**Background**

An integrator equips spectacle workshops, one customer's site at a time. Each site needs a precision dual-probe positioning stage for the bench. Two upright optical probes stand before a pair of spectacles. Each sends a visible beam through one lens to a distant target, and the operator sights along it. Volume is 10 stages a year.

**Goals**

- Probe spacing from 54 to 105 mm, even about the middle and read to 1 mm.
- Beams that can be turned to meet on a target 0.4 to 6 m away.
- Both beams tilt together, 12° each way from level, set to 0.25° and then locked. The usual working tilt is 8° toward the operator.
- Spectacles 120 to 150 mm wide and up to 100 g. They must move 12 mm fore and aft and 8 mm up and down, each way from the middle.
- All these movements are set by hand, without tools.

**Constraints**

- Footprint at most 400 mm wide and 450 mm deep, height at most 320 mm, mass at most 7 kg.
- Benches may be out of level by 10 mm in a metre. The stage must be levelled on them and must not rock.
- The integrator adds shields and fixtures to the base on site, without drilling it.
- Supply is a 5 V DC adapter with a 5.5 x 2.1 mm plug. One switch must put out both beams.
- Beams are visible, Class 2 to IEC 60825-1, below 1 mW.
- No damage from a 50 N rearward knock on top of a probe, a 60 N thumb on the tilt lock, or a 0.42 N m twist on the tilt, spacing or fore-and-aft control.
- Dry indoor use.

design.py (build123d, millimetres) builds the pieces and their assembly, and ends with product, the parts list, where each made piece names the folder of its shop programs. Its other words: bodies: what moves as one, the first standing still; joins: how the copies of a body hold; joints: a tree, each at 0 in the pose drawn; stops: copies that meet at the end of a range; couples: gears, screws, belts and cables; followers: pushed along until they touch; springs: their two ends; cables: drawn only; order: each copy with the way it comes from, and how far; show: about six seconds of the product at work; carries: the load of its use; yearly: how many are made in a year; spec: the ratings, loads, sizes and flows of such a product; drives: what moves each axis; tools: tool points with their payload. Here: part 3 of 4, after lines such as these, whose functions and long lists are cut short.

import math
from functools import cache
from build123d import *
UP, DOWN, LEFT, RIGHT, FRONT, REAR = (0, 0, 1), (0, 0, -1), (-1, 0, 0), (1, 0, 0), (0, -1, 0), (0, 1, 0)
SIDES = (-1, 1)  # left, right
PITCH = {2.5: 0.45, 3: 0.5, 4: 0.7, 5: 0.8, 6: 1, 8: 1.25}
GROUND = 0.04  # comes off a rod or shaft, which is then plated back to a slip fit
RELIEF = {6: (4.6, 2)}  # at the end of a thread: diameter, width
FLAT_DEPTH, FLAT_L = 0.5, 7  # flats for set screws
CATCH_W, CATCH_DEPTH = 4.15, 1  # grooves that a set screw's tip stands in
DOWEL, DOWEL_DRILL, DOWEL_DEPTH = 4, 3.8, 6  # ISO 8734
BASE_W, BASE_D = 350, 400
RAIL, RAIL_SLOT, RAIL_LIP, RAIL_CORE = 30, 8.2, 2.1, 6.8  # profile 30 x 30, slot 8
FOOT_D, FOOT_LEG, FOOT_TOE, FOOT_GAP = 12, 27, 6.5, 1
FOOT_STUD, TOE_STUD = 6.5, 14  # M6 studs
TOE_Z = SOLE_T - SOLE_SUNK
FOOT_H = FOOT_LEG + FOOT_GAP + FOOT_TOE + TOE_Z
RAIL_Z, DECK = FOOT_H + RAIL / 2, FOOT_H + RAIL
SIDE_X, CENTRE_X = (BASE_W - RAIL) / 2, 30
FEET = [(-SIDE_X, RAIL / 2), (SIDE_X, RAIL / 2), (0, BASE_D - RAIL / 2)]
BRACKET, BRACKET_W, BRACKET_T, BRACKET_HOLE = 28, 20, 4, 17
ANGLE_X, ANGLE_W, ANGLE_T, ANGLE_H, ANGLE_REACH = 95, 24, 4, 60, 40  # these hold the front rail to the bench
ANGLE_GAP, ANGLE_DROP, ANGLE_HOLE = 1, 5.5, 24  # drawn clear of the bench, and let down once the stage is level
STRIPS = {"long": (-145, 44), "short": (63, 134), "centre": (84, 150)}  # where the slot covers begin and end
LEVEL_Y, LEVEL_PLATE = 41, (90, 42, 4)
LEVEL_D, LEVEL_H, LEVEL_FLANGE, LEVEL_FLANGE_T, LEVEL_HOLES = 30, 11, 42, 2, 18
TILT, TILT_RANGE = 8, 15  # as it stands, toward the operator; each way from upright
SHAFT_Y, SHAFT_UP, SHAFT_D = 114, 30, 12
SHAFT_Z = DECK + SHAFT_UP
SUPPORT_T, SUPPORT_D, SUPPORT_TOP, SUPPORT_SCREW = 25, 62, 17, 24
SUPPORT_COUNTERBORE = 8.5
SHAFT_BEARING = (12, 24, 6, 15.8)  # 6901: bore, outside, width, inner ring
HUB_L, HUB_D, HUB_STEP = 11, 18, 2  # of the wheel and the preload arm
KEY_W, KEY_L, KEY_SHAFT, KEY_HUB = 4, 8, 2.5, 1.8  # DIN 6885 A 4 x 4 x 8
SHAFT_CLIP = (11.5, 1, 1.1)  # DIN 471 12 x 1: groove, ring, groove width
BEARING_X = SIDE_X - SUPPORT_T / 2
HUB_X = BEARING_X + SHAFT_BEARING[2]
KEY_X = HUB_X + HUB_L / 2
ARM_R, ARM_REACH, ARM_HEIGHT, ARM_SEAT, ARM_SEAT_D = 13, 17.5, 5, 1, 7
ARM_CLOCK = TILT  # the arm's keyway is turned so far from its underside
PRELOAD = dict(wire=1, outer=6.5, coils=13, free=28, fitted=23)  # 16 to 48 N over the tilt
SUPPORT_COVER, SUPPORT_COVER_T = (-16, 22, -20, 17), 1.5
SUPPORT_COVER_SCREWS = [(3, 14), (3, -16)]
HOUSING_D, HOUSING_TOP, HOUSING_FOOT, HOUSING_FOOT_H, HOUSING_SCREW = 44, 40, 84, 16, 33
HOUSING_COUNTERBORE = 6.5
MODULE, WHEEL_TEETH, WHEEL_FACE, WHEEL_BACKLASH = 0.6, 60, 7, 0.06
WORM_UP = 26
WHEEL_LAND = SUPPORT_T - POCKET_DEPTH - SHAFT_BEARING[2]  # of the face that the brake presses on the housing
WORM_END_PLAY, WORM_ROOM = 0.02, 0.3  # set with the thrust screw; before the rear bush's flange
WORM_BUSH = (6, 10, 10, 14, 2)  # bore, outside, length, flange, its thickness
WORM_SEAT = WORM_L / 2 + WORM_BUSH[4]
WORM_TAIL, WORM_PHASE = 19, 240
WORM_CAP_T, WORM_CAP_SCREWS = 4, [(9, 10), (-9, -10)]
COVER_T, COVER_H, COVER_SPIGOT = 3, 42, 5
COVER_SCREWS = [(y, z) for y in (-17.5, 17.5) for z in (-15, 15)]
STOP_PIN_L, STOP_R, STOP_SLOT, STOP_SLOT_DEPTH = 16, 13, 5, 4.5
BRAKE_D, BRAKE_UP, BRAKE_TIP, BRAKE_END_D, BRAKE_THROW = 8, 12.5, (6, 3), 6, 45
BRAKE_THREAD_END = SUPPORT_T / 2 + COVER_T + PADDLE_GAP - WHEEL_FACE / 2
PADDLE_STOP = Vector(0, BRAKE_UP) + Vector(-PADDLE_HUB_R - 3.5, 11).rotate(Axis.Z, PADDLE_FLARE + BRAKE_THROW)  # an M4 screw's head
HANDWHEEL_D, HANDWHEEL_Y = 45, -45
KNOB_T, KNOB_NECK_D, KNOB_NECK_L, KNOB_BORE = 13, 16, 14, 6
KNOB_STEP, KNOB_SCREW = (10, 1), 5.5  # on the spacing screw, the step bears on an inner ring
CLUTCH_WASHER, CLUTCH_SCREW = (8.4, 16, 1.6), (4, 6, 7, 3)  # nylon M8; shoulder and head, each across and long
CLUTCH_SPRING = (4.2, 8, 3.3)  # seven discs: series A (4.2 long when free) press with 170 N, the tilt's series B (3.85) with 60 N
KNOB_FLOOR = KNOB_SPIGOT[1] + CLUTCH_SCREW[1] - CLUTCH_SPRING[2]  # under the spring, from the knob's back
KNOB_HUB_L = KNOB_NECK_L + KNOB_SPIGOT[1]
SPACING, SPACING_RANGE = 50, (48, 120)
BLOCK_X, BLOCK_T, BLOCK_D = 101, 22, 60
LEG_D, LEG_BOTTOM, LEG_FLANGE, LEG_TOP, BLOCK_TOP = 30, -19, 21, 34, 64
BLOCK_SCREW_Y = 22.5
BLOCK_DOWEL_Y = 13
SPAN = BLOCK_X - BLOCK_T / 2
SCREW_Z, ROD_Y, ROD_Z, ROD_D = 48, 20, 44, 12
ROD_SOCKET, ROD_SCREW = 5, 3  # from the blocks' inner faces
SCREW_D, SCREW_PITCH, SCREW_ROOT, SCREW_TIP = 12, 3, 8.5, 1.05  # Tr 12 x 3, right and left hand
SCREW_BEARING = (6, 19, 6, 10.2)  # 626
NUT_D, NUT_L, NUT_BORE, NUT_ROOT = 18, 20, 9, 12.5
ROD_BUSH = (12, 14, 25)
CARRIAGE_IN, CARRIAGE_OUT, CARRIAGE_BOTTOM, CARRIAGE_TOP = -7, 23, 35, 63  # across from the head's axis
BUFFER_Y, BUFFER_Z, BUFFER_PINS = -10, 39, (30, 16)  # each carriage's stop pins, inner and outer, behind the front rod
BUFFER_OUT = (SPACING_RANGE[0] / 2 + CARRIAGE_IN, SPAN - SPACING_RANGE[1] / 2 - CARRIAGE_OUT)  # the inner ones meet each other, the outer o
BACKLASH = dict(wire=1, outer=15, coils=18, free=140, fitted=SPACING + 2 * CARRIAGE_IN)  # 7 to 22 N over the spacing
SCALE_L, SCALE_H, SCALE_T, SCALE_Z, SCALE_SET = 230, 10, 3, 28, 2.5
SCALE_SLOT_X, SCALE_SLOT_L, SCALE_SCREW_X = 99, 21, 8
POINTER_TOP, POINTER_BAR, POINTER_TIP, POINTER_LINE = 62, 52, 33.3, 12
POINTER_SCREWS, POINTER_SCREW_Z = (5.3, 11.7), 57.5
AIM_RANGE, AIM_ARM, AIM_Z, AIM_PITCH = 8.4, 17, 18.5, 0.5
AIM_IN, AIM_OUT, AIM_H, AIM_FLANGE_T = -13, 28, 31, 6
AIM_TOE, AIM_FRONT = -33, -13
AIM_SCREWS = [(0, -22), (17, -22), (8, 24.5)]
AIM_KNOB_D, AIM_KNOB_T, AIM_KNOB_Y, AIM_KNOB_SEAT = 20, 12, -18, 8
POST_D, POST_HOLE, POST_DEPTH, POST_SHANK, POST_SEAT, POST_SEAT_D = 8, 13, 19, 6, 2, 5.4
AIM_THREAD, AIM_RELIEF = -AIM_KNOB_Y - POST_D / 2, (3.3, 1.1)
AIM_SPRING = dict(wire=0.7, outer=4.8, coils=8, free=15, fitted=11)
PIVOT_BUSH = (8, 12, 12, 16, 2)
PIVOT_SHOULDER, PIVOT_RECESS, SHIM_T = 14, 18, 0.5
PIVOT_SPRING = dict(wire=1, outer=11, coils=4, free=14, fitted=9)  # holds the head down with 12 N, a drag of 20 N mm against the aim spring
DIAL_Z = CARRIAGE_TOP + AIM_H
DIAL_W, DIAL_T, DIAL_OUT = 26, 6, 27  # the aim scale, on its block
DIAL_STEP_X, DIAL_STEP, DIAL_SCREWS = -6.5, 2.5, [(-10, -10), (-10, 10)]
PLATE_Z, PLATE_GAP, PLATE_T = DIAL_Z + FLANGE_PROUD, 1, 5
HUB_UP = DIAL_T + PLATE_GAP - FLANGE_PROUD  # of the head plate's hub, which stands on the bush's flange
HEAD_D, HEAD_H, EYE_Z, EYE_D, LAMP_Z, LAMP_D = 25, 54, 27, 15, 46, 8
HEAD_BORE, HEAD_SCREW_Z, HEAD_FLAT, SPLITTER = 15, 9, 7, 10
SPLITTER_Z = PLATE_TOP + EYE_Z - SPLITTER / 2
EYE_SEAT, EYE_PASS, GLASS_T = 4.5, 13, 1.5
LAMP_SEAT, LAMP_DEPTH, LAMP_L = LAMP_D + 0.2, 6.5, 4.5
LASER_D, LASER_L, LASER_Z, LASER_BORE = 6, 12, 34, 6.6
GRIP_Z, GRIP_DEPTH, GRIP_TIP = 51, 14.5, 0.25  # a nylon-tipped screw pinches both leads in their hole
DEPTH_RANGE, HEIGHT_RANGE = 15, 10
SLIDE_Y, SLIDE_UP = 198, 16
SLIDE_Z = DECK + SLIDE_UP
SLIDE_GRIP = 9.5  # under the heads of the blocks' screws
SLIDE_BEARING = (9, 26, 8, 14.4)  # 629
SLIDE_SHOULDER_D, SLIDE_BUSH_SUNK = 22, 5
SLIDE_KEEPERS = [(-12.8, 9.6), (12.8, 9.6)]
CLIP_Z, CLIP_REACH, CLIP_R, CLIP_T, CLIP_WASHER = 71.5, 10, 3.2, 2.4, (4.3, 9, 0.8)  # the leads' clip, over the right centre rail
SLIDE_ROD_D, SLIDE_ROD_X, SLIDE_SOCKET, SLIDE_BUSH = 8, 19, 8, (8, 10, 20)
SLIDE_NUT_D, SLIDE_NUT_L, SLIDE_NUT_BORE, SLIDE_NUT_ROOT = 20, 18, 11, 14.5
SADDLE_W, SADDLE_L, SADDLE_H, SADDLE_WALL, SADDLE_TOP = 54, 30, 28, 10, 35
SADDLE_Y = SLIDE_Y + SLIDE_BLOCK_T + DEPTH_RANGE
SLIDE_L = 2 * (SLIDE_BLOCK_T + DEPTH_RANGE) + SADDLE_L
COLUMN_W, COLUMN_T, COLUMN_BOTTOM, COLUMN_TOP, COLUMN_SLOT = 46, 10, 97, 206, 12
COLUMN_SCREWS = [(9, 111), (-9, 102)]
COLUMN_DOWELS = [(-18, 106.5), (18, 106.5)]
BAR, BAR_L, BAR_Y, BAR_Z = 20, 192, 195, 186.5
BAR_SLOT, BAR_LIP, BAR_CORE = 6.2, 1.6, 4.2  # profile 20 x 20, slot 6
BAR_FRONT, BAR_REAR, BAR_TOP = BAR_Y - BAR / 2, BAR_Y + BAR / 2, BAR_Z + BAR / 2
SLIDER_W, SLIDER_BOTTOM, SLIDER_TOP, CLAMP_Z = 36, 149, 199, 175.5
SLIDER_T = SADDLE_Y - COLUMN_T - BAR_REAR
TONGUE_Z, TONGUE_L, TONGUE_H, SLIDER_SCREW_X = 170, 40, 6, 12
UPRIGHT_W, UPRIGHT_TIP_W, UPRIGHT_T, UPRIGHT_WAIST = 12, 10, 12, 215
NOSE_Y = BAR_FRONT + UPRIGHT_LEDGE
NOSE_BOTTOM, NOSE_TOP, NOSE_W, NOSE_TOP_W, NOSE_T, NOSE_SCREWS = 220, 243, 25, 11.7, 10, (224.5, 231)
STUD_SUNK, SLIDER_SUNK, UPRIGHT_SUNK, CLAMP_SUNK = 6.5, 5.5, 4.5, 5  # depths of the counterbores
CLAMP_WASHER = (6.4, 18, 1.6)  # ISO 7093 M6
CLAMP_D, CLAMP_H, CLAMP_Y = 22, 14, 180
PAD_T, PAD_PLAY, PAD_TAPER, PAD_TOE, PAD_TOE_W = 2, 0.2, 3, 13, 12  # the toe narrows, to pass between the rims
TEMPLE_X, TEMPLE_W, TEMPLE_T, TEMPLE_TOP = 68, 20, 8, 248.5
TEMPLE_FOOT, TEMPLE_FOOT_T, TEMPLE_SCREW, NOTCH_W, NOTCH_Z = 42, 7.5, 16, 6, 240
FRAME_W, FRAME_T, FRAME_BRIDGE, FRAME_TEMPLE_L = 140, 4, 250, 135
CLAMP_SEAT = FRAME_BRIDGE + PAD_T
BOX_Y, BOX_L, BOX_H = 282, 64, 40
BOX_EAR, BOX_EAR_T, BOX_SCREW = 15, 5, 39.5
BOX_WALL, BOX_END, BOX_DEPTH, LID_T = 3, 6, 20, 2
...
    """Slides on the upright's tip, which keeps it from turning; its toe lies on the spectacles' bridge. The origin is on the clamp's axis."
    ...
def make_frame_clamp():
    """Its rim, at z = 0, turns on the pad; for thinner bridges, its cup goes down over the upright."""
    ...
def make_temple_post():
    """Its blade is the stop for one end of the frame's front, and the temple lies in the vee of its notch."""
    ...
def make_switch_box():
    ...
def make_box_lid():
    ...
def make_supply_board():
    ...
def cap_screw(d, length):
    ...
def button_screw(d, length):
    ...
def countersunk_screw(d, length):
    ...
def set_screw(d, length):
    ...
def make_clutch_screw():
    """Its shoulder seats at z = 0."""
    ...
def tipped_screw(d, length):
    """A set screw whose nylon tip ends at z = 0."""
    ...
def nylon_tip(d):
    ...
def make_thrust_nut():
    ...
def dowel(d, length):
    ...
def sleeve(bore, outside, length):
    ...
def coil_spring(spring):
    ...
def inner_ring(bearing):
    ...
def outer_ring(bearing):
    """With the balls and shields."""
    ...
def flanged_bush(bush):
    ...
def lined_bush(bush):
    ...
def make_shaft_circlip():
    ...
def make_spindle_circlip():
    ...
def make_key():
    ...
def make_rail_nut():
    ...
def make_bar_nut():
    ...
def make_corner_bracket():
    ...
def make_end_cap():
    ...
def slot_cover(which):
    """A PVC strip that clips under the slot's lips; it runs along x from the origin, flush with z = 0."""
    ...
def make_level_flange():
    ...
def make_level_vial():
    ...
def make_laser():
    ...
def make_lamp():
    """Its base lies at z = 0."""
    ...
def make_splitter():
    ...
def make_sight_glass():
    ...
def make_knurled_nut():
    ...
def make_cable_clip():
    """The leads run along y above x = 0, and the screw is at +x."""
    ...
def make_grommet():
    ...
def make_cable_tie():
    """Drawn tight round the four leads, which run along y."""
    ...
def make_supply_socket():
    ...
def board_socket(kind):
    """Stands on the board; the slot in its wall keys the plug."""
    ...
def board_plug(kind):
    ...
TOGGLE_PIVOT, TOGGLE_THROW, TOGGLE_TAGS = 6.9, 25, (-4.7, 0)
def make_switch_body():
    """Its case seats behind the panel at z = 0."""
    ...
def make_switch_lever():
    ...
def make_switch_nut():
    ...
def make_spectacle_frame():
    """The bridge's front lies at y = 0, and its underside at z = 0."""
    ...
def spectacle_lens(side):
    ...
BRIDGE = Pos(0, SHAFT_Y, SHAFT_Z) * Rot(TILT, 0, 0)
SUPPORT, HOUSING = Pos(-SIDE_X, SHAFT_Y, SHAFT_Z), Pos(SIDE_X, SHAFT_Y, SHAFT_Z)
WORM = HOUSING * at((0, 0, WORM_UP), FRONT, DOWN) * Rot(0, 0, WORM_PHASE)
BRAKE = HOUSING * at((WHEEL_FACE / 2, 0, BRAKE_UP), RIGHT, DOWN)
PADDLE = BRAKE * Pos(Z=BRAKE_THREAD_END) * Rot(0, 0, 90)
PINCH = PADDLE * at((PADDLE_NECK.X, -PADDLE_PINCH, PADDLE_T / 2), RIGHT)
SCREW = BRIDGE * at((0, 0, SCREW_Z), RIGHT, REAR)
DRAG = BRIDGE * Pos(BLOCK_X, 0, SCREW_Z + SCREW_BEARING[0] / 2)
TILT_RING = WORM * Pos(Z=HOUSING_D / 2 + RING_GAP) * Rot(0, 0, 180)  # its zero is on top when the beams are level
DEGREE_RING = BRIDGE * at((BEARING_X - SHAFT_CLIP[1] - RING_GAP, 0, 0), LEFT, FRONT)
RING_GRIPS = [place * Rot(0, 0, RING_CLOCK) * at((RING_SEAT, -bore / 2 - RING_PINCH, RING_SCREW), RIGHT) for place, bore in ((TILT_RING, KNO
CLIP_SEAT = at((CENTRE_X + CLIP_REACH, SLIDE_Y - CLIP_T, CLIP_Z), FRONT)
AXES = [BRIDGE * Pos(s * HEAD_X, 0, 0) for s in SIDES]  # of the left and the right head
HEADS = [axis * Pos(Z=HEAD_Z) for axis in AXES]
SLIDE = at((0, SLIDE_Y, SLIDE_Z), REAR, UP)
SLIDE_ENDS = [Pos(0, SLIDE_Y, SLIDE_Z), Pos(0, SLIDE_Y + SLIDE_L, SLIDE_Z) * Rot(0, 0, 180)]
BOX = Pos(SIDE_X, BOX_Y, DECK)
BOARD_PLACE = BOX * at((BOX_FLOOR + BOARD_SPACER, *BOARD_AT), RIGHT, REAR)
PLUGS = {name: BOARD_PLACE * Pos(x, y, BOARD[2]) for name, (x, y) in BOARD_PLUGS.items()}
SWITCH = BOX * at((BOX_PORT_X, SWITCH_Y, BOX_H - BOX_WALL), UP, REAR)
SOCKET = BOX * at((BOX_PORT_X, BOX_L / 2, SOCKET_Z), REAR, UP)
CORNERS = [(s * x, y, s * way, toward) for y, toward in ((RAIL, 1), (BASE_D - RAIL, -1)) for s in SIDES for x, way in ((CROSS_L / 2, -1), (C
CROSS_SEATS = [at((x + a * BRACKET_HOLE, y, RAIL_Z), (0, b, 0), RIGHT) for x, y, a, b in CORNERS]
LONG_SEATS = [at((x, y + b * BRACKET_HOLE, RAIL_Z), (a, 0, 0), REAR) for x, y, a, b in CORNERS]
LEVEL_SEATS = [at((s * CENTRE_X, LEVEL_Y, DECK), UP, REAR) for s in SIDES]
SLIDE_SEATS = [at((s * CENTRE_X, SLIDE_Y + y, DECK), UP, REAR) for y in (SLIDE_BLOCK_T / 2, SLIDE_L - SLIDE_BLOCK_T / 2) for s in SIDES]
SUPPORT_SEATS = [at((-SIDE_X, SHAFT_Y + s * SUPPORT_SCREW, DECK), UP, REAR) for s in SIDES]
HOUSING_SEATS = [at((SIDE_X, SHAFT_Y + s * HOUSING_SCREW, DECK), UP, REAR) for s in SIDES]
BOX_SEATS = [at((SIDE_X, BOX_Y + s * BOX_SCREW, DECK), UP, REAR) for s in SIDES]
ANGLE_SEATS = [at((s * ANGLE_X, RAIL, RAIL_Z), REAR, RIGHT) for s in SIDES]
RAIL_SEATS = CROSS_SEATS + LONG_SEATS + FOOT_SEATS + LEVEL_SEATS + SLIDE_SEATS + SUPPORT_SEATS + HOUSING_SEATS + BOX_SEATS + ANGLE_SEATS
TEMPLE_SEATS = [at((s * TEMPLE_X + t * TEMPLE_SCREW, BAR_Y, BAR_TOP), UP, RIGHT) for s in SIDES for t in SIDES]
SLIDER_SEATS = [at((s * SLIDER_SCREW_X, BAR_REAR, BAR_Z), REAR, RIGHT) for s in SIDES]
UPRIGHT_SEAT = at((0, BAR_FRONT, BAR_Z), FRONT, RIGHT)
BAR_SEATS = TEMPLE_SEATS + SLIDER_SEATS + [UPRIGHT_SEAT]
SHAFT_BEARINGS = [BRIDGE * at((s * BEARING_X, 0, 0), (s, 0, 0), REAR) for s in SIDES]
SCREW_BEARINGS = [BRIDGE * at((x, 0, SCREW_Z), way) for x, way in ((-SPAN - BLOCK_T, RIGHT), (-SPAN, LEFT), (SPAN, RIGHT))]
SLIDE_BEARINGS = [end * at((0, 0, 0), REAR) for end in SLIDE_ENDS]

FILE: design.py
KNOBS = [WORM * Pos(Z=-HANDWHEEL_Y), BRIDGE * at((-SPAN - BLOCK_T, 0, SCREW_Z), LEFT, REAR), SLIDE * Pos(Z=SLIDE_L + 1)]
AIM_LINES = [axis * Pos(s * AIM_ARM, 0, CARRIAGE_TOP + AIM_Z) for s, axis in zip(SIDES, AXES)]
PLATES = [axis * Pos(Z=PLATE_Z) for axis in AXES]
DIALS = [axis * at((0, 0, DIAL_Z), UP, (s, 0, 0)) for s, axis in zip(SIDES, AXES)]
GRIPS = [place * at((0, GRIP_TIP, GRIP_Z), REAR) for place in HEADS]
# The tips of the carriages' stop pins, inner and outer, with z toward the carriage.
BUFFERS = [[axis * at((s * x, BUFFER_Y, BUFFER_Z), (-s * t, 0, 0)) for s, axis in zip(SIDES, AXES)] for t, x in zip(SIDES, (CARRIAGE_IN - BUFFER_OUT[0], CARRIAGE_OUT + BUFFER_OUT[1]))]
PRELOAD_FOOT = (-SIDE_X, SHAFT_Y + ARM_R, SHAFT_Z + ARM_SEAT - PRELOAD["fitted"])

if __name__ == "__main__":
    side_rail, cross_rail, centre_rail, bracket, end_cap = make_side_rail(), make_cross_rail(), make_centre_rail(), make_corner_bracket(), make_end_cap()
    foot_leg, foot_toe, leg, rod, handwheel, key = make_foot_leg(), make_foot_toe(), make_bridge_leg(), make_guide_rod(), make_handwheel(), make_key()
    aim_screw, aim_knob, post, head_plate, spindle = make_aim_screw(), make_aim_knob(), make_drive_post(), make_head_plate(), make_spindle()
    knob_hub, clutch_screw = make_knob_hub(), make_clutch_screw()
    head, aim_scale, laser, lamp, splitter = make_head(), make_aim_scale(), make_laser(), make_lamp(), make_splitter()
    slide_block, slide_rod, temple_post = make_slide_block(), make_slide_rod(), make_temple_post()
    assembly = Compound(children=[
        *[at((s * SIDE_X, BASE_D / 2, RAIL_Z), REAR, RIGHT) * side_rail for s in SIDES],  # Side rail
        *[at((0, y, RAIL_Z), RIGHT, REAR) * cross_rail for y in (RAIL / 2, BASE_D - RAIL / 2)],  # Cross rail
        *[at((s * CENTRE_X, BASE_D / 2, RAIL_Z), REAR, RIGHT) * centre_rail for s in SIDES],  # Centre rail
        *[seat * Pos(Z=-RAIL_LIP) * make_rail_nut() for seat in RAIL_SEATS],  # Rail nut
        *[at((x, y, RAIL_Z), (0, 0, a * b), (a, 0, 0)) * bracket for x, y, a, b in CORNERS],  # Corner bracket
        *[seat * Pos(Z=BRACKET_T) * button_screw(6, 12) for seat in CROSS_SEATS + LONG_SEATS],  # Bracket screw
        *[Pos(s * ANGLE_X, RAIL, ANGLE_GAP) * make_bench_angle() for s in SIDES],  # Bench angle
        *[seat * Pos(Z=ANGLE_T) * button_screw(6, 12) for seat in ANGLE_SEATS],  # Bench angle screw
        *[at((s * SIDE_X, y, RAIL_Z), way, RIGHT) * end_cap for y, way in ((0, FRONT), (BASE_D, REAR)) for s in SIDES],  # End cap
        Pos(STRIPS["long"][0], RAIL / 2, DECK) * slot_cover("long"),  # Long slot cover-1
        Pos(STRIPS["short"][0], RAIL / 2, DECK) * slot_cover("short"),  # Short slot cover-1
        at((CENTRE_X, STRIPS["centre"][0], DECK), UP, REAR) * slot_cover("centre"),  # Centre slot cover-1
        *[Pos(x, y, FOOT_H - FOOT_LEG) * foot_leg for x, y in FEET],  # Foot leg
        *[Pos(x, y, TOE_Z) * foot_toe for x, y in FEET],  # Foot toe
        *[Pos(x, y, 0) * make_foot_sole() for x, y in FEET],  # Foot sole
        Pos(0, LEVEL_Y, DECK) * make_level_plate(),  # Level plate-1
        *[seat * Pos(Z=LEVEL_PLATE[2]) * button_screw(6, 12) for seat in LEVEL_SEATS],  # Level plate screw
        Pos(0, LEVEL_Y, DECK + LEVEL_PLATE[2]) * make_level_flange(),  # Level flange-1
        Pos(0, LEVEL_Y, DECK + LEVEL_PLATE[2]) * make_level_vial(),  # Level vial-1
        *[Pos(s * LEVEL_HOLES, LEVEL_Y, DECK + LEVEL_PLATE[2] + LEVEL_FLANGE_T) * cap_screw(2.5, 5) for s in SIDES],  # Level screw

        SUPPORT * make_left_support(),  # Left support-1
        *[seat * Pos(Z=SHAFT_UP + SUPPORT_TOP - SUPPORT_COUNTERBORE) * cap_screw(6, 45) for seat in SUPPORT_SEATS],  # Support screw
        SUPPORT * at((-SUPPORT_T / 2 - SUPPORT_COVER_T, 0, 0), RIGHT, REAR) * make_support_cover(),  # Support cover-1
        *[SUPPORT * at((-SUPPORT_T / 2 - SUPPORT_COVER_T, y, z), LEFT) * button_screw(3, 6) for y, z in SUPPORT_COVER_SCREWS],  # Support cover screw
        BRIDGE * at((-HUB_X, 0, 0), LEFT, REAR) * Rot(0, 0, ARM_CLOCK) * make_preload_arm(),  # Preload arm-1
        Pos(PRELOAD_FOOT) * coil_spring(PRELOAD),  # Preload spring-1
        at(PRELOAD_FOOT, DOWN) * Pos(Z=8) * set_screw(8, 8),  # Preload plug-1
        HOUSING * make_worm_housing(),  # Worm housing-1
        *[seat * Pos(Z=HOUSING_FOOT_H - HOUSING_COUNTERBORE) * cap_screw(6, 16) for seat in HOUSING_SEATS],  # Housing screw
        BRIDGE * at((0, 0, 0), RIGHT, REAR) * make_cross_shaft(),  # Cross shaft-1
        *[place * outer_ring(SHAFT_BEARING) for place in SHAFT_BEARINGS],  # Shaft bearing outer
        *[place * inner_ring(SHAFT_BEARING) for place in SHAFT_BEARINGS],  # Shaft bearing inner
        *[BRIDGE * at((s * x, 0, 0), (s, 0, 0), (0, s, 0)) * make_shaft_circlip() for x in (BEARING_X - SHAFT_CLIP[1], HUB_X + HUB_L) for s in SIDES],  # Shaft circlip
        *[BRIDGE * at((s * KEY_X, SHAFT_D / 2 - KEY_SHAFT, 0), REAR, RIGHT) * key for s in SIDES],  # Key
        BRIDGE * at((HUB_X, 0, 0), RIGHT, REAR) * make_worm_wheel(),  # Worm wheel-1
        BRIDGE * at((HUB_X + WHEEL_LAND + 0.5, 0, -STOP_R), RIGHT) * dowel(DOWEL, STOP_PIN_L),  # Tilt stop pin-1
        WORM * make_worm(),  # Worm-1
        TILT_RING * make_tilt_ring(),  # Tilt ring-1
        DEGREE_RING * make_degree_ring(),  # Degree ring-1
        *[place * cap_screw(3, 10) for place in RING_GRIPS],  # Ring screw
        *[HOUSING * at((0, y, WORM_UP), way) * flanged_bush(WORM_BUSH) for y, way in ((-WORM_SEAT, REAR), (WORM_SEAT + WORM_ROOM, FRONT))],  # Worm bush
        HOUSING * at((0, HOUSING_D / 2, WORM_UP), REAR, LEFT) * make_worm_cap(),  # Worm cap-1
        *[HOUSING * at((x, HOUSING_D / 2 + WORM_CAP_T, WORM_UP + z), REAR) * cap_screw(3, 10) for x, z in WORM_CAP_SCREWS],  # Worm cap screw
        HOUSING * at((0, WORM_TAIL + WORM_END_PLAY + 10, WORM_UP), REAR) * set_screw(5, 10),  # Thrust screw-1
        HOUSING * at((0, HOUSING_D / 2 + WORM_CAP_T, WORM_UP), REAR) * make_thrust_nut(),  # Thrust nut-1
        HOUSING * at((SUPPORT_T / 2, 0, 0), RIGHT, REAR) * make_wheel_cover(),  # Wheel cover-1
        *[HOUSING * at((SUPPORT_T / 2 + COVER_T, y, z), RIGHT) * countersunk_screw(3, 8) for y, z in COVER_SCREWS],  # Wheel cover screw
        BRAKE * make_brake_screw(),  # Brake screw-1
        PADDLE * make_paddle(),  # Paddle-1
        PINCH * cap_screw(3, 12),  # Paddle screw-1
        HOUSING * at((SUPPORT_T / 2 + COVER_T, PADDLE_STOP.X, PADDLE_STOP.Y), RIGHT) * cap_screw(4, 6),  # Paddle stop screw-1
        *[place * knob_hub for place in KNOBS],  # Knob hub
        *[place * Pos(Z=KNOB_NECK_L) * sleeve(*CLUTCH_WASHER) for place in KNOBS],  # Clutch washer
        *[place * Pos(Z=KNOB_NECK_L) * handwheel for place in KNOBS[:2]],  # Handwheel
        KNOBS[2] * Pos(Z=KNOB_NECK_L) * make_slide_knob(),  # Slide knob-1
        KNOBS[0] * Pos(Z=KNOB_NECK_L + KNOB_FLOOR) * sleeve(*CLUTCH_SPRING),  # Tilt clutch spring-1
        *[place * Pos(Z=KNOB_NECK_L + KNOB_FLOOR) * sleeve(*CLUTCH_SPRING) for place in KNOBS[1:]],  # Clutch spring
        *[place * Pos(Z=KNOB_HUB_L) * clutch_screw for place in KNOBS],  # Clutch screw
        *[place * at((KNOB_BORE / 2 - FLAT_DEPTH + 5, 0, KNOB_SCREW), RIGHT) * set_screw(4, 5) for place in KNOBS],  # Knob set screw

        *[BRIDGE * Pos(s * BLOCK_X, 0, 0) * leg for s in SIDES],  # Bridge leg
        *[BRIDGE * at((s * BLOCK_X, SHAFT_D / 2 - 2 * FLAT_DEPTH + 10, 0), REAR) * set_screw(6, 10) for s in SIDES],  # Leg set screw
        *[BRIDGE * Pos(s * BLOCK_X, t * BLOCK_DOWEL_Y, LEG_TOP - DOWEL_DEPTH) * dowel(DOWEL, 2 * DOWEL_DEPTH) for s in SIDES for t in SIDES],  # Leg dowel
        BRIDGE * Pos(-BLOCK_X, 0, SCREW_Z) * make_left_end_block(),  # Left end block-1
        BRIDGE * Pos(BLOCK_X, 0, SCREW_Z) * make_right_end_block(),  # Right end block-1
        *[BRIDGE * at((s * BLOCK_X, t * BLOCK_SCREW_Y, LEG_FLANGE), DOWN) * cap_screw(8, 25) for s in SIDES for t in SIDES],  # End block screw
        *[BRIDGE * at((0, t * ROD_Y, ROD_Z), RIGHT) * rod for t in SIDES],  # Guide rod
        *[BRIDGE * Pos(s * (SPAN + ROD_SCREW), t * ROD_Y, ROD_Z + (ROD_D - GROUND) / 2 + 6) * set_screw(3, 6) for s in SIDES for t in SIDES],  # Rod set screw
        SCREW * make_spacing_screw(),  # Spacing screw-1
        *[place * outer_ring(SCREW_BEARING) for place in SCREW_BEARINGS],  # Screw bearing outer
        *[place * inner_ring(SCREW_BEARING) for place in SCREW_BEARINGS],  # Screw bearing inner
        SCREW_BEARINGS[0] * Pos(Z=SCREW_BEARING[2]) * make_bearing_spacer(),  # Bearing spacer-1
        SCREW_BEARINGS[0] * Pos(Z=SCREW_BEARING[2]) * make_inner_spacer(),  # Inner spacer-1
        BRIDGE * at((-BLOCK_X, 0, SCREW_Z - SCREW_BEARING[1] / 2 + CATCH_DEPTH - 5), DOWN) * set_screw(4, 5),  # Spacer set screw-1
        DRAG * tipped_screw(4, 10),  # Drag screw-1
        DRAG * nylon_tip(4),  # Drag screw tip-1
        BRIDGE * at((SCALE_SET, -BLOCK_D / 2, SCALE_Z), FRONT, RIGHT) * make_scale_bar(),  # Scale bar-1
        *[BRIDGE * at((s * BLOCK_X + SCALE_SCREW_X, -BLOCK_D / 2 - SCALE_T, SCALE_Z), FRONT) * cap_screw(3, 8) for s in SIDES],  # Scale screw
        BRIDGE * at((-BACKLASH["fitted"] / 2, ROD_Y, ROD_Z), RIGHT) * coil_spring(BACKLASH),  # Backlash spring-1
        AXES[0] * Pos(Z=SCREW_Z) * make_left_carriage(),  # Left carriage-1
        AXES[1] * Pos(Z=SCREW_Z) * make_right_carriage(),  # Right carriage-1
        *[tip * dowel(DOWEL, BUFFER_PINS[0]) for tip in BUFFERS[0]],  # Inner stop pin
        *[tip * dowel(DOWEL, BUFFER_PINS[1]) for tip in BUFFERS[1]],  # Carriage stop pin
        BRIDGE * at((-NUT_X, 0, SCREW_Z), LEFT, REAR) * make_left_nut(),  # Left nut-1
        BRIDGE * at((NUT_X, 0, SCREW_Z), RIGHT, REAR) * make_right_nut(),  # Right nut-1
        *[axis * Pos(s * NUT_SCREW_X, 0, SCREW_Z + NUT_D / 2 - CATCH_DEPTH + 5) * set_screw(4, 5) for s, axis in zip(SIDES, AXES)],  # Nut set screw
        *[axis * at((s * CARRIAGE_OUT, t * ROD_Y, ROD_Z), (-s, 0, 0)) * lined_bush(ROD_BUSH) for s, axis in zip(SIDES, AXES) for t in SIDES],  # Rod bush
        AXES[0] * at((0, -BLOCK_D / 2, POINTER_TIP), FRONT, RIGHT) * make_left_pointer(),  # Left pointer-1
        AXES[1] * at((0, -BLOCK_D / 2, POINTER_TIP), FRONT, RIGHT) * make_right_pointer(),  # Right pointer-1
        *[axis * at((s * x, -BLOCK_D / 2 - SCALE_T, POINTER_SCREW_Z), FRONT) * cap_screw(3, 8) for s, axis in zip(SIDES, AXES) for x in POINTER_SCREWS],  # Pointer screw

        AXES[0] * Pos(Z=CARRIAGE_TOP) * make_left_aim_block(),  # Left aim block-1
        AXES[1] * Pos(Z=CARRIAGE_TOP) * make_right_aim_block(),  # Right aim block-1
        *[axis * Pos(s * x, y, CARRIAGE_TOP + AIM_FLANGE_T) * countersunk_screw(4, 12) for s, axis in zip(SIDES, AXES) for x, y in AIM_SCREWS],  # Aim block screw
        *[plate * Pos(Z=-PIVOT_BUSH[4]) * flanged_bush(PIVOT_BUSH) for plate in PLATES],  # Pivot bush
        *[dial * aim_scale for dial in DIALS],  # Aim scale
        *[dial * Pos(x, y, DIAL_T - DIAL_STEP) * cap_screw(2.5, 8) for dial in DIALS for x, y in DIAL_SCREWS],  # Aim scale screw
        *[line * at((0, -POST_D / 2, 0), FRONT) * aim_screw for line in AIM_LINES],  # Aim screw
        *[line * at((0, AIM_KNOB_Y, 0), FRONT) * aim_knob for line in AIM_LINES],  # Aim knob
        *[line * at((0, POST_SEAT, 0), REAR) * coil_spring(AIM_SPRING) for line in AIM_LINES],  # Aim spring
        *[line * at((0, POST_SEAT + AIM_SPRING["fitted"] + 6, 0), REAR) * set_screw(6, 6) for line in AIM_LINES],  # Aim spring plug
        *[plate * at((0, 0, 0), UP, (s, 0, 0)) * head_plate for s, plate in zip(SIDES, PLATES)],  # Head plate
        *[plate * at((s * AIM_ARM, 0, HUB_UP), UP, REAR) * post for s, plate in zip(SIDES, PLATES)],  # Drive post
        *[plate * spindle for plate in PLATES],  # Spindle
        *[plate * Pos(Z=PIVOT_SHIM_Z + SHIM_T) * coil_spring(PIVOT_SPRING) for plate in PLATES],  # Pivot spring
        *[plate * Pos(Z=PIVOT_SHIM_Z) * sleeve(8, 14, SHIM_T) for plate in PLATES],  # Spindle shim
        *[plate * Pos(Z=PIVOT_CLIP_Z) * make_spindle_circlip() for plate in PLATES],  # Spindle circlip
        *[plate * Pos(Z=SPLITTER_Z) * splitter for plate in PLATES],  # Beam splitter

        *[place * head for place in HEADS],  # Head
        *[place * at((0, HEAD_FLAT + 5, HEAD_SCREW_Z), REAR) * set_screw(4, 5) for place in HEADS],  # Head screw
        *[place * Pos(Z=LASER_Z) * laser for place in HEADS],  # Laser
        *[place * line * Pos(Z=LASER_D / 2 + 8) * set_screw(3, 8) for place in HEADS for line in TRIMS],  # Trim screw
        *[place * at((0, LAMP_L - HEAD_D / 2, LAMP_Z), FRONT, RIGHT) * lamp for place in HEADS],  # Pilot lamp
        *[place * at((0, EYE_SEAT - HEAD_D / 2, EYE_Z), FRONT) * make_sight_glass() for place in HEADS],  # Sight glass
        *[place * tipped_screw(3, 8) for place in GRIPS],  # Lead grip screw
        *[place * nylon_tip(3) for place in GRIPS],  # Lead grip tip

        *[end * slide_block for end in SLIDE_ENDS],  # Slide block
        *[seat * Pos(Z=SLIDE_GRIP) * cap_screw(6, 16) for seat in SLIDE_SEATS],  # Slide block screw
        *[place * outer_ring(SLIDE_BEARING) for place in SLIDE_BEARINGS],  # Slide bearing outer
        *[place * inner_ring(SLIDE_BEARING) for place in SLIDE_BEARINGS],  # Slide bearing inner
        *[end * at((x, 0, z), FRONT) * button_screw(4, 6) for end in SLIDE_ENDS for x, z in SLIDE_KEEPERS],  # Bearing keeper screw
        at((CENTRE_X, SLIDE_Y, CLIP_Z), FRONT, RIGHT) * make_cable_clip(),  # Cable clip-1
        CLIP_SEAT * sleeve(*CLIP_WASHER),  # Clip washer-1
        CLIP_SEAT * Pos(Z=CLIP_WASHER[2]) * button_screw(4, 8),  # Clip screw-1
        *[at((s * SLIDE_ROD_X, SLIDE_Y + SLIDE_L / 2, SLIDE_Z), REAR) * slide_rod for s in SIDES],  # Slide rod
        SLIDE * make_slide_screw(),  # Slide screw-1
        Pos(0, SADDLE_Y, SLIDE_Z) * make_saddle(),  # Saddle-1
        at((0, SLIDE_NUT_Y, SLIDE_Z), REAR, UP) * make_slide_nut(),  # Slide nut-1
        Pos(0, SADDLE_Y + SADDLE_SCREW_Y, SLIDE_Z + SLIDE_NUT_D / 2 - CATCH_DEPTH + 5) * set_screw(4, 5),  # Slide nut set screw-1
        *[at((s * SLIDE_ROD_X, SADDLE_Y + SADDLE_L - SLIDE_BUSH_SUNK, SLIDE_Z), FRONT) * lined_bush(SLIDE_BUSH) for s in SIDES],  # Slide bush
        Pos(0, SADDLE_Y - COLUMN_T, TONGUE_Z) * make_column(),  # Column-1
        *[at((x, SADDLE_Y + SADDLE_WALL, z), REAR) * cap_screw(4, 16) for x, z in COLUMN_SCREWS],  # Column screw
        *[at((x, SADDLE_Y + SADDLE_WALL, z), FRONT) * dowel(DOWEL, SADDLE_WALL + DOWEL_DEPTH) for x, z in COLUMN_DOWELS],  # Column dowel
        Pos(0, SADDLE_Y - COLUMN_T, TONGUE_Z) * make_slider(),  # Slider-1
        at((0, BAR_REAR + STUD_SUNK, CLAMP_Z), FRONT) * cap_screw(6, 30),  # Clamp stud-1
        at((0, SADDLE_Y, CLAMP_Z), REAR) * sleeve(*CLAMP_WASHER),  # Clamp washer-1
        at((0, SADDLE_Y + CLAMP_WASHER[2], CLAMP_Z), REAR) * make_knurled_nut(),  # Clamp nut-1
        at((0, BAR_Y, BAR_Z), RIGHT, REAR) * make_crossbar(),  # Crossbar-1
        *[seat * Pos(Z=-BAR_LIP) * make_bar_nut() for seat in BAR_SEATS],  # Crossbar nut
        *[seat * Pos(Z=SLIDER_T - SLIDER_SUNK) * cap_screw(4, 12) for seat in SLIDER_SEATS],  # Crossbar screw
        Pos(0, BAR_FRONT, BAR_Z) * make_nose_upright(),  # Nose upright-1
        UPRIGHT_SEAT * Pos(Z=UPRIGHT_T - UPRIGHT_SUNK) * cap_screw(4, 12),  # Upright screw-1
        Pos(0, NOSE_Y, NOSE_BOTTOM) * make_nose_rest(),  # Nose rest-1
        *[at((0, NOSE_Y + NOSE_T, z), REAR) * cap_screw(3, 16) for z in NOSE_SCREWS],  # Nose rest screw
        *[Pos(s * TEMPLE_X, BAR_Y, BAR_TOP) * temple_post for s in SIDES],  # Temple post
        *[seat * Pos(Z=TEMPLE_FOOT_T) * button_screw(4, 12) for seat in TEMPLE_SEATS],  # Temple post screw
        Pos(0, CLAMP_Y, FRAME_BRIDGE) * make_clamp_pad(),  # Clamp pad-1
        Pos(0, CLAMP_Y, CLAMP_SEAT) * make_frame_clamp(),  # Frame clamp-1
        Pos(0, CLAMP_Y, CLAMP_SEAT + CLAMP_H - CLAMP_SUNK) * cap_screw(5, 16),  # Frame clamp screw-1
        Pos(0, NOSE_Y, NOSE_TOP) * make_spectacle_frame(),  # Spectacle frame-1
        Pos(0, NOSE_Y, NOSE_TOP) * spectacle_lens(-1),  # Left lens-1
        Pos(0, NOSE_Y, NOSE_TOP) * spectacle_lens(1),  # Right lens-1

        BOX * make_switch_box(),  # Switch box-1
        *[seat * Pos(Z=BOX_EAR_T) * button_screw(6, 12) for seat in BOX_SEATS],  # Box screw
        BOX * at((SUPPORT_T / 2, 0, 0), RIGHT, REAR) * make_box_lid(),  # Box lid-1
        *[BOX * at((SUPPORT_T / 2 + LID_T, y, z), RIGHT) * button_screw(3, 8) for y, z in LID_SCREWS],  # Lid screw
        BOARD_PLACE * make_supply_board(),  # Supply board-1
        *[BOARD_PLACE * Pos(x, y, -BOARD_SPACER) * sleeve(3.2, 6, BOARD_SPACER) for x, y in BOARD_HOLES],  # Board spacer
        *[BOARD_PLACE * Pos(x, y, BOARD[2]) * cap_screw(3, 8) for x, y in BOARD_HOLES],  # Board screw
        PLUGS["J1"] * board_socket(EH_2),  # Feed socket-1
        PLUGS["J1"] * board_plug(EH_2),  # Feed plug-1
        PLUGS["J2"] * board_socket(PH_3),  # Loop socket-1
        PLUGS["J2"] * board_plug(PH_3),  # Loop plug-1
        *[PLUGS[name] * board_socket(PH_2) for name in ("J3", "J4")],  # Board socket
        *[PLUGS[name] * board_plug(PH_2) for name in ("J3", "J4")],  # Board plug
        BOX * at((BOX_PORT_X, BOX_END - GROMMET_WALL - BOX_L / 2, GROMMET_Z), FRONT) * make_grommet(),  # Grommet-1
        BOX * Pos(BOX_PORT_X, BOX_END + 3.9 - BOX_L / 2, GROMMET_Z) * Rot(0, 0, 180) * make_cable_tie(),  # Cable tie-1
        SOCKET * make_supply_socket(),  # Supply socket-1
        SWITCH * make_switch_body(),  # Switch body-1
        SWITCH * make_switch_lever(),  # Switch lever-1
        SWITCH * Pos(Z=BOX_WALL) * make_switch_nut(),  # Switch nut-1
    ])


# ================================================================ product
def point(place, x=0, y=0, z=0):
    return [round(c, 3) for c in (place * Pos(x, y, z)).position]


def heading(place, way=UP):
    return [round(c, 5) for c in (place * Pos(way)).position - place.position]


def copies(name, *numbers):
    return [f"{name}-{n}" for n in numbers]


def every(name, count):
    return copies(name, *range(1, count + 1))


def one(*names):
    return [f"{name}-1" for name in names]


def share(name, n, count=1):
    """The copies that belong to the left (1) or the right (2) of a pair of groups."""
    return copies(name, *range((n - 1) * count + 1, n * count + 1))


HANDS = ((1, -1, "left"), (2, 1, "right"))
B_UP, B_DOWN, B_FRONT, B_REAR = (heading(BRIDGE, way) for way in (UP, DOWN, FRONT, REAR))

ALUMINIUM, PROFILE, STAINLESS, BRONZE = "aluminium 6061-T6", "aluminium 6063-T6", "stainless steel 303", "phosphor bronze"
SHEET, SHAFTING = "aluminium 5052-H32", "hardened shaft steel"
SATIN, BLACK = "silver anodised", "black anodised"


def made(material, finish, *names, **more):
    return {name: {"folder": name.lower().replace(" ", "_"), "material": material, "finish": finish, **more} for name in names}


def bought(sold_as, *names, **more):
    return {name: {"bought": sold_as, **more} for name in names}


def screws(size, *names):
    return bought(size, *names, finish="stainless steel")


def thread(male, d, pitch, z0, z1, place=Pos()):
    return [{"male": male, "d": d, "pitch": pitch, "from": point(place, z=z0), "to": point(place, z=z1)}]


SPECTACLES = "spectacles under test, 140 wide"
TOGGLE = "miniature toggle switch with M6 x 0.75 bush, single pole, 3 A"
BULLS_EYE = "bull's-eye spirit level 30 x 11 on a 42 flange"
DRAG_SCREW, GRIP_SCREW = "set screw with nylon tip M4 x 10, socket 2", "set screw with nylon tip M3 x 8, socket 1.5"
HARD_PIN = dict(material="hardened steel, 60 HRC", finish="steel")
BUSH_BRONZE = dict(material="sintered bronze SINT-A50, oil-soaked", finish="bronze")
PIECES = {
    **made(PROFILE, SATIN, "Side rail", "Cross rail", "Centre rail"),  # the profile comes anodised, and its sawn ends stay bare
    **made(PROFILE, SATIN, "Crossbar"),  # its ends lie open, so it is sawn from bare profile, and tumbled before it is anodised
    **made(PROFILE, SATIN, "Bench angle"),  # sawn from 60 x 40 x 4 angle
    **made(ALUMINIUM, SATIN, "Left support", "Worm housing", "Worm cap", "Knob hub", "Handwheel", "Slide knob", "Bridge leg", "Left end block", "Right end block",
           "Left carriage", "Right carriage", "Aim knob", "Head", "Slide block", "Saddle", "Column", "Slider",
           "Nose upright", "Temple post", "Switch box"),
    **made(ALUMINIUM, SATIN, "Left aim block", threads=thread(False, 4, AIM_PITCH, POST_HOLE / 2, -AIM_FRONT, at((-AIM_ARM, 0, AIM_Z), FRONT))),
    **made(ALUMINIUM, SATIN, "Right aim block", threads=thread(False, 4, AIM_PITCH, POST_HOLE / 2, -AIM_FRONT, at((AIM_ARM, 0, AIM_Z), FRONT))),
    **made(ALUMINIUM, "aluminium", "Preload arm", "Bearing spacer", "Inner spacer"),
    **made(ALUMINIUM, BLACK, "Paddle", "Head plate", "Aim scale", "Frame clamp", "Tilt ring", "Degree ring"),
    **made(ALUMINIUM, BLACK, "Wheel cover", threads=thread(False, BRAKE_D, PITCH[BRAKE_D], -COVER_SPIGOT, COVER_T, Pos(0, BRAKE_UP))),
    **made(SHEET, SATIN, "Support cover", "Box lid"),
    **made(SHEET, BLACK, "Level plate", "Left pointer", "Right pointer"),
    **made(SHEET, BLACK, "Scale bar", inside="aluminium"),
    **made(STAINLESS, "stainless steel", "Drive post", "Spindle", "Slide screw"),
    **made(STAINLESS, "stainless steel", "Foot leg", threads=thread(False, 6, PITCH[6], 0, TOE_STUD + 2) + thread(True, 6, PITCH[6], FOOT_LEG + RELIEF[6][1], FOOT_LEG + FOOT_STUD)),
    **made(STAINLESS, "stainless steel", "Foot toe", threads=thread(True, 6, PITCH[6], FOOT_TOE + RELIEF[6][1], FOOT_TOE + TOE_STUD)),
    **made(STAINLESS, "stainless steel", "Aim screw", threads=thread(True, 4, AIM_PITCH, 0, AIM_THREAD - AIM_RELIEF[1])),
    **made(SHAFTING, "chrome", "Guide rod", "Slide rod"),
    **made("steel C45", "chrome", "Cross shaft"),
    **made("steel C45", "steel", "Worm"),
    **made("steel C45", "blackened steel", "Spacing screw"),
    **made(BRONZE, "bronze", "Worm wheel", "Left nut", "Right nut", "Slide nut"),
    **made("brass C360", "brass", "Brake screw", threads=thread(True, BRAKE_D, PITCH[BRAKE_D], BRAKE_TIP[1], BRAKE_THREAD_END)),
    **made("acetal (POM)", "white plastic", "Nose rest"),
    **made("acetal (POM)", "black plastic", "Clamp pad"),
    **made("rubber EPDM", "black rubber", "Foot sole"),
    **made("spring steel", "steel", "Preload spring", "Aim spring", "Pivot spring"),
    **made("spring steel", "blackened steel", "Backlash spring"),
    **made("FR4", "green plastic", "Supply board"),

    **screws("ISO4762 M2.5x5", "Level screw"),
    **screws("ISO4762 M2.5x8", "Aim scale screw"),
    **screws("ISO4762 M3x8", "Scale screw", "Board screw"),
    **bought("ISO4762 M3x8", "Pointer screw", finish="blackened steel"),
    **screws("ISO4762 M3x10", "Worm cap screw", "Ring screw"),
    **screws("ISO4762 M3x12", "Paddle screw"),
    **screws("ISO4762 M3x16", "Nose rest screw"),
    **screws("ISO4762 M4x6", "Paddle stop screw"),
    **screws("ISO4762 M4x12", "Upright screw", "Crossbar screw"),
    **screws("ISO4762 M4x16", "Column screw"),
    **screws("ISO4762 M5x16", "Frame clamp screw"),
    **screws("ISO4762 M6x16", "Housing screw", "Slide block screw"),
    **screws("ISO4762 M6x30", "Clamp stud"),
    **screws("ISO4762 M6x45", "Support screw"),
    **bought("ISO4762 M8x25", "End block screw", finish="blackened steel"),
    **screws("ISO7380 M3x6", "Support cover screw"),
    **screws("ISO7380 M3x8", "Lid screw"),
    **screws("ISO7380 M4x6", "Bearing keeper screw"),
    **screws("ISO7380 M4x8", "Clip screw"),
    **screws("ISO7380 M4x12", "Temple post screw"),
    **screws("ISO7380 M6x12", "Bracket screw", "Bench angle screw", "Level plate screw", "Box screw"),
    **screws("ISO10642 M3x8", "Wheel cover screw"),
    **screws("ISO10642 M4x12", "Aim block screw"),
    **screws("ISO4026 M3x6", "Rod set screw"),
    **screws("ISO4026 M3x8", "Trim screw"),
    **screws("ISO4026 M4x5", "Knob set screw", "Nut set screw", "Slide nut set screw", "Spacer set screw", "Head screw"),
    **screws("ISO4026 M5x10", "Thrust screw"),
    **screws("ISO4026 M6x6", "Aim spring plug"),
    **screws("ISO4026 M6x10", "Leg set screw"),
    **screws("ISO4026 M8x8", "Preload plug"),
    **screws("ISO4035 M5", "Thrust nut"),
    **screws("ISO7089 M4", "Clip washer"),
    **bought("NYLON M8", "Clutch washer"),
    **bought("DIN466 M6", "Clamp nut"),
    **bought("BEARING 6901", "Shaft bearing outer", "Shaft bearing inner"),
    **bought("BEARING 626", "Screw bearing outer", "Screw bearing inner"),
    **bought("BEARING 629", "Slide bearing outer", "Slide bearing inner"),
    **bought("hardened dowel pin 4 m6 x 12, steel, ISO 8734", "Leg dowel", grams=1.2, **HARD_PIN),
    **bought("hardened dowel pin 4 m6 x 16, steel, ISO 8734", "Tilt stop pin", "Carriage stop pin", "Column dowel", grams=1.6, **HARD_PIN),
    **bought("hardened dowel pin 4 m6 x 30, steel, ISO 8734", "Inner stop pin", grams=3, **HARD_PIN),
    **bought("shoulder screw 4 x 6, M3, 12.9", "Clutch screw", material="alloy steel 12.9", finish="blackened steel", grams=1.7, threads=thread(True, 3, PITCH[3], -1.5, -7)),
    **bought("stack of 7 disc springs DIN 2093 A 8, in series", "Clutch spring", material="spring steel", finish="blackened steel", grams=0.8),
    **bought("stack of 7 disc springs DIN 2093 B 8, in series", "Tilt clutch spring", material="spring steel", finish="blackened steel", grams=0.6),
    **bought(DRAG_SCREW, "Drag screw", material="steel", finish="blackened steel", grams=0.6, threads=thread(True, 4, PITCH[4], 1, 10)),
    **bought(DRAG_SCREW, "Drag screw tip", material="PA6", finish="white plastic", grams=0.01),
    **bought(GRIP_SCREW, "Lead grip screw", material="steel", finish="blackened steel", grams=0.28, threads=thread(True, 3, PITCH[3], 0.75, 8)),
    **bought(GRIP_SCREW, "Lead grip tip", material="PA6", finish="white plastic", grams=0.01),
    **bought("hammer nut for profile 30, slot 8, M6, steel", "Rail nut", material="steel", finish="zinc steel", grams=3.2, threads=thread(False, 6, 1, 1.6, -4.2)),
    **bought("hammer nut for profile 20, slot 6, M4, steel", "Crossbar nut", material="steel", finish="zinc steel", grams=1.2, threads=thread(False, 4, 0.7, 1.3, -3.1)),
    **bought("die-cast corner bracket 28 x 28 x 20 for profile 30", "Corner bracket", material="aluminium A380", finish="aluminium", grams=15),
    **bought("end cap for profile 30 x 30", "End cap", material="PA6", finish="#4a4850 plastic", grams=3.4),
    **bought("slot cover strip for slot 8, cut to 189", "Long slot cover", material="PVC", finish="black plastic", grams=3, flexible=True),
    **bought("slot cover strip for slot 8, cut to 71", "Short slot cover", material="PVC", finish="black plastic", grams=1.2, flexible=True),
    **bought("slot cover strip for slot 8, cut to 66", "Centre slot cover", material="PVC", finish="black plastic", grams=1.1, flexible=True),
    **bought(BULLS_EYE, "Level flange", material="aluminium", finish=BLACK, grams=3.6),
    **bought(BULLS_EYE, "Level vial", material="acrylic", finish="white plastic", grams=8),
    **bought("flanged sintered bush 6 x 10 x 10, flange 14 x 2", "Worm bush", grams=4.3, **BUSH_BRONZE),
    **bought("flanged sintered bush 8 x 12 x 12, flange 16 x 2", "Pivot bush", grams=6.1, **BUSH_BRONZE),
    **bought("wrapped bush 12 x 14 x 25, steel with PTFE lining", "Rod bush", material="steel", finish="steel", grams=7.5),
    **bought("wrapped bush 8 x 10 x 20, steel with PTFE lining", "Slide bush", material="steel", finish="steel", grams=4.2),
    **bought("shaft circlip DIN 471 12 x 1, groove 11.5 x 1.1", "Shaft circlip", material="spring steel", finish="blackened steel", grams=0.5, flexible=True),
    **bought("shaft circlip DIN 471 8 x 0.8, groove 7.6 x 0.9", "Spindle circlip", material="spring steel", finish="blackened steel", grams=0.2, flexible=True),
    **bought("parallel key DIN 6885 A 4 x 4 x 8", "Key", material="steel C45", finish="steel", grams=0.9),
    **bought("shim ring 8 x 14 x 0.5, steel, DIN 988", "Spindle shim", material="steel", finish="steel", grams=0.4),
    **bought("large washer ISO7093 M6, 18 x 1.6, zinc steel", "Clamp washer", material="steel", finish="zinc steel", grams=2.8),
    **bought("aluminium round spacer M3 x 3, plain, outside 6", "Board spacer", material="aluminium", finish="aluminium", grams=0.2),
    **bought("nylon P-clip 4 mm, 10 wide, M4, black", "Cable clip", material="PA6", finish="black plastic", grams=0.5, flexible=True),
    **bought("rubber grommet for a 6 mm hole, 6 x 4, 1.5 mm panel", "Grommet", material="rubber", finish="black rubber", grams=0.2, flexible=True),
    **bought("cable tie 2.5 x 100, nylon, 80 N", "Cable tie", material="pa66", finish="white plastic", grams=0.3, flexible=True),
    **bought("JACK 5.5x2.1", "Supply socket"),
    **bought(TOGGLE, "Switch body", material="PA6", finish="steel", grams=3.5, threads=thread(True, 6, 0.75, 0, 8.6)),
    **bought(TOGGLE, "Switch lever", material="brass", finish="chrome", grams=0.8),
    **bought("panel nut M6 x 0.75, 8 across flats", "Switch nut", material="brass", finish="chrome", grams=0.4, threads=thread(False, 6, 0.75, 0, 2)),
    **bought("board connector JST B2B-EH-A, 2 poles, 3 A", "Feed socket", material="PA6", finish="white plastic", grams=0.15),
    **bought("cable plug JST EHR-2 with crimp contacts, 3 A", "Feed plug", material="PA6", finish="white plastic", grams=0.15),
    **bought("board connector JST B3B-PH-K, 3 poles, 2 A", "Loop socket", material="PA6", finish="white plastic", grams=0.15),
    **bought("cable plug JST PHR-3 with crimp contacts, 2 A", "Loop plug", material="PA6", finish="white plastic", grams=0.15),
    **bought("board connector JST B2B-PH-K, 2 poles, 2 A", "Board socket", material="PA6", finish="white plastic", grams=0.1),
    **bought("cable plug JST PHR-2 with crimp contacts, 2 A", "Board plug", material="PA6", finish="white plastic", grams=0.1),
    **bought("laser module 6 x 12 with driver, 635 nm, 0.9 mW, 5 V 35 mA", "Laser", material="brass", finish="brass", grams=2),
    **bought("LED lamp 8 mm, red, with resistor, 5 V 10 mA", "Pilot lamp", material="acrylic", finish="#b3261e plastic", grams=0.4),
    **bought("beam splitter cube 10 mm, 50:50, N-BK7, anti-reflection coated on four faces", "Beam splitter", material="glass", finish="#6f84a8 glass", grams=2.5),
    **bought("neutral-density glass filter 15 x 1.5, density 0.6", "Sight glass", material="glass", finish="#5c6b86 glass", grams=0.7),
    **bought(SPECTACLES, "Spectacle frame", material="acetate", finish="#e8323c plastic", grams=16, prop=True),
    **bought(SPECTACLES, "Left lens", "Right lens", material="PC", finish="clear", grams=4, prop=True),
}


def knob_parts(n):
    return [KNOB_NAMES[n - 1], CLUTCH_NAMES[n - 1]] + [f"{name}-{n}" for name in ("Knob hub", "Knob set screw", "Clutch washer", "Clutch screw")]


KNOB_NAMES, CLUTCH_NAMES = every("Handwheel", 2) + one("Slide knob"), one("Tilt clutch spring") + every("Clutch spring", 2)
BODIES = {
    "base": every("Side rail", 2),
    "bridge": one("Cross shaft", "Worm wheel", "Tilt stop pin", "Preload arm", "Left end block", "Right end block", "Bearing spacer", "Spacer set screw", "Scale bar", "Drag screw", "Drag screw tip")
    + [c for name in ("Shaft bearing inner", "Key", "Bridge leg", "Leg set screw", "Guide rod", "Scale screw") for c in every(name, 2)]
    + [c for name in ("Shaft circlip", "End block screw", "Rod set screw", "Leg dowel") for c in every(name, 4)]
    + every("Screw bearing outer", 3) + one("Backlash spring", "Degree ring") + copies("Ring screw", 2),
    "worm": one("Worm", "Tilt ring", "Ring screw") + knob_parts(1),
    "paddle": one("Brake screw", "Paddle", "Paddle screw"),
    "spacing screw": one("Spacing screw", "Inner spacer") + knob_parts(2) + every("Screw bearing inner", 3),
    "slide screw": one("Slide screw") + knob_parts(3) + every("Slide bearing inner", 2),
    "saddle": one("Saddle", "Slide nut", "Slide nut set screw", "Column") + every("Slide bush", 2) + every("Column screw", 2) + every("Column dowel", 2),
    "holder": one("Slider", "Clamp stud", "Clamp washer", "Crossbar", "Nose upright", "Upright screw", "Nose rest", "Spectacle frame", "Left lens", "Right lens")
    + every("Crossbar nut", 7) + every("Crossbar screw", 2) + every("Nose rest screw", 2) + every("Temple post", 2) + every("Temple post screw", 4),
    "clamp nut": one("Clamp nut"),
    "clamp pad": one("Clamp pad"),
    "frame clamp": one("Frame clamp", "Frame clamp screw"),
    "switch lever": one("Switch lever"),
}
for n, s, hand in HANDS:
    BODIES[f"{hand} carriage"] = (
        one(*[f"{hand.title()} {name}" for name in ("carriage", "nut", "pointer", "aim block")]) + share("Rod bush", n, 2) + share("Pointer screw", n, 2)
        + share("Aim block screw", n, 3) + share("Aim scale screw", n, 2)
        + [f"{name}-{n}" for name in ("Nut set screw", "Inner stop pin", "Carriage stop pin", "Pivot bush", "Pivot spring", "Aim scale", "Aim spring", "Aim spring plug")])
    BODIES[f"{hand} aim screw"] = [f"Aim screw-{n}", f"Aim knob-{n}"]
    BODIES[f"{hand} head"] = share("Trim screw", n, len(TRIMS)) + [f"{name}-{n}" for name in (
        "Head plate", "Drive post", "Spindle", "Spindle shim", "Spindle circlip", "Beam splitter", "Head", "Head screw", "Laser", "Pilot lamp", "Sight glass", "Lead grip screw", "Lead grip tip")]

BOARD_SOCKETS, LEAD_PLUGS = (one(f"Feed {half}", f"Loop {half}") + every(f"Board {half}", 2) for half in ("socket", "plug"))

# Bought bushes and dowels come oversize, and the screws' journals are turned to k5; both are drawn at their nominal sizes
# The feet's legs, both studs of the holder, the spring plugs, the clutch screws and all set screws take thread locker (those for trim once the beam is set), which is not listed
JOINS = [
    ["Paddle-1", "Brake screw-1", "clamp"],
    ["Tilt ring-1", "Worm-1", "clamp"], ["Degree ring-1", "Cross shaft-1", "clamp"],
    *[[f"Foot sole-{k}", f"Foot toe-{k}", "glue"] for k in (1, 2, 3)],
    *[[f"End cap-{k}", f"Side rail-{2 - k % 2}", "press"] for k in (1, 2, 3, 4)],
    ["Long slot cover-1", "Cross rail-1", "snap"], ["Short slot cover-1", "Cross rail-1", "snap"], ["Centre slot cover-1", "Centre rail-2", "snap"],
    ["Shaft bearing outer-1", "Left support-1", "press"], ["Shaft bearing outer-2", "Worm housing-1", "press"],
    ["Worm bush-1", "Worm housing-1", "press"], ["Worm bush-2", "Worm cap-1", "press"], ["Tilt stop pin-1", "Worm wheel-1", "press"],
    *[[bearing, "Spacing screw-1", "press"] for bearing in every("Screw bearing inner", 3)],
    *[[header, other, how] for header, plug in zip(BOARD_SOCKETS, LEAD_PLUGS) for other, how in (("Supply board-1", "solder"), (plug, "press"))],
]
for n, s, hand in HANDS:
    JOINS += [[copy, f"{hand.title()} carriage-1", "press"] for copy in share("Rod bush", n, 2) + share("Inner stop pin", n) + share("Carriage stop pin", n)]
    JOINS += [[pin, f"Bridge leg-{n}", "press"] for pin in share("Leg dowel", n, 2)]
    JOINS += [[f"Pivot bush-{n}", f"{hand.title()} aim block-1", "press"], [f"Slide bush-{n}", "Saddle-1", "press"], [f"Column dowel-{n}", "Saddle-1", "press"],
              [f"Shaft bearing inner-{n}", "Cross shaft-1", "press"], [f"Slide bearing inner-{n}", "Slide screw-1", "press"]]
    JOINS += [[f"{a}-{n}", f"{b}-{n}", how] for a, b, how in (
        ("Aim knob", "Aim screw", "press"), ("Drive post", "Head plate", "press"), ("Spindle", "Head plate", "press"), ("Lead grip tip", "Lead grip screw", "press"),
        ("Beam splitter", "Head plate", "glue"), ("Pilot lamp", "Head", "glue"), ("Sight glass", "Head", "glue"))]

TILT_ENDS = [-TILT_RANGE - TILT, TILT_RANGE - TILT]
CARRIAGE_ENDS = [(end - SPACING) / 2 for end in SPACING_RANGE]
AIM_TURN = round(360 * AIM_ARM * math.sin(math.radians(AIM_RANGE)) / AIM_PITCH)
RELEASED = {"tilt lock": BRAKE_THROW}


def joint(name, kind, on, moves, place, axis, ends, **more):
    return {"name": name, "type": kind, "on": on, "moves": moves, "at": point(place), "axis": list(axis), "range": ends, **more}


JOINTS = [
    joint("tilt lock", "screw", "base", "paddle", BRAKE, RIGHT, [0, BRAKE_THROW], pitch=PITCH[BRAKE_D], holds_by=["Brake screw-1", "Wheel cover-1"]),
    joint("tilt wheel", "hinge", "base", "worm", WORM, REAR, [WHEEL_TEETH * end for end in TILT_ENDS], after=RELEASED),
    joint("tilt", "hinge", "base", "bridge", BRIDGE, RIGHT, TILT_ENDS, after=RELEASED, holds_by=["Brake screw-1", "Worm wheel-1"]),
    joint("spacing knob", "hinge", "bridge", "spacing screw", SCREW, LEFT, [360 * end / SCREW_PITCH for end in CARRIAGE_ENDS], holds_by=["Drag screw tip-1", "Spacing screw-1"]),
    joint("depth knob", "hinge", "base", "slide screw", SLIDE, FRONT, [360 * s * DEPTH_RANGE / SCREW_PITCH for s in SIDES]),
    joint("depth", "slide", "base", "saddle", Pos(0, SADDLE_Y, SLIDE_Z), REAR, [-DEPTH_RANGE, DEPTH_RANGE]),
    joint("height", "slide", "saddle", "holder", Pos(0, SADDLE_Y - COLUMN_T, TONGUE_Z), UP, [-HEIGHT_RANGE, HEIGHT_RANGE], after={"height clamp": 90}, holds_by=["Slider-1", "Column-1"]),
    joint("height clamp", "screw", "holder", "clamp nut", Pos(0, SADDLE_Y, CLAMP_Z), REAR, [0, 13 * 360], pitch=PITCH[6], comes_out=True),
    # Clamp and pad stand on these spectacles; on a thinner bridge they go up to 3 lower
    joint("frame clamp", "screw", "holder", "frame clamp", Pos(0, CLAMP_Y, CLAMP_SEAT), UP, [0, 11 * 360], pitch=PITCH[5], comes_out=True),
    joint("clamp pad", "slide", "holder", "clamp pad", Pos(0, CLAMP_Y, FRAME_BRIDGE), UP, [0, PAD_T], after={"frame clamp": 360 * PAD_T / PITCH[5]}),
    joint("switch", "hinge", "base", "switch lever", SWITCH * Pos(Z=TOGGLE_PIVOT), heading(SWITCH, REAR), [0, TOGGLE_THROW], holds_by=["Switch lever-1", "Switch body-1"]),
]
STOPS = [
    {"joint": "tilt lock", "at": BRAKE_THROW, "between": ["Paddle-1", "Paddle stop screw-1"]},
    *[{"joint": "tilt", "at": end, "between": ["Tilt stop pin-1", "Wheel cover-1"]} for end in TILT_ENDS],
    *[{"joint": "depth", "at": s * DEPTH_RANGE, "between": ["Saddle-1", f"Slide block-{n}"]} for n, s, _ in HANDS],
    *[{"joint": "height", "at": s * HEIGHT_RANGE, "between": ["Slider-1", "Column-1"]} for s in SIDES],
    *[{"joint": "clamp pad", "at": end, "between": ["Clamp pad-1", other]} for end, other in ((0, "Spectacle frame-1"), (PAD_T, "Frame clamp-1"))],
]
COUPLES = [
    {"follows": "tilt", "drive": "tilt wheel", "ratio": 1 / WHEEL_TEETH, "between": ["Worm wheel-1", "Worm-1"]},
    {"follows": "depth", "drive": "depth knob", "ratio": SCREW_PITCH / 360, "between": ["Slide nut-1", "Slide screw-1"]},
]
FOLLOWERS = []
SPRINGS = [
    {"copy": "Preload spring-1", "from": ["base", list(PRELOAD_FOOT)], "to": ["bridge", point(Pos(PRELOAD_FOOT), z=PRELOAD["fitted"])]},
    {"copy": "Backlash spring-1", **{end: [f"{hand} carriage", point(BRIDGE, s * BACKLASH["fitted"] / 2, ROD_Y, ROD_Z)] for end, (_, s, hand) in zip(("from", "to"), HANDS)}},
]
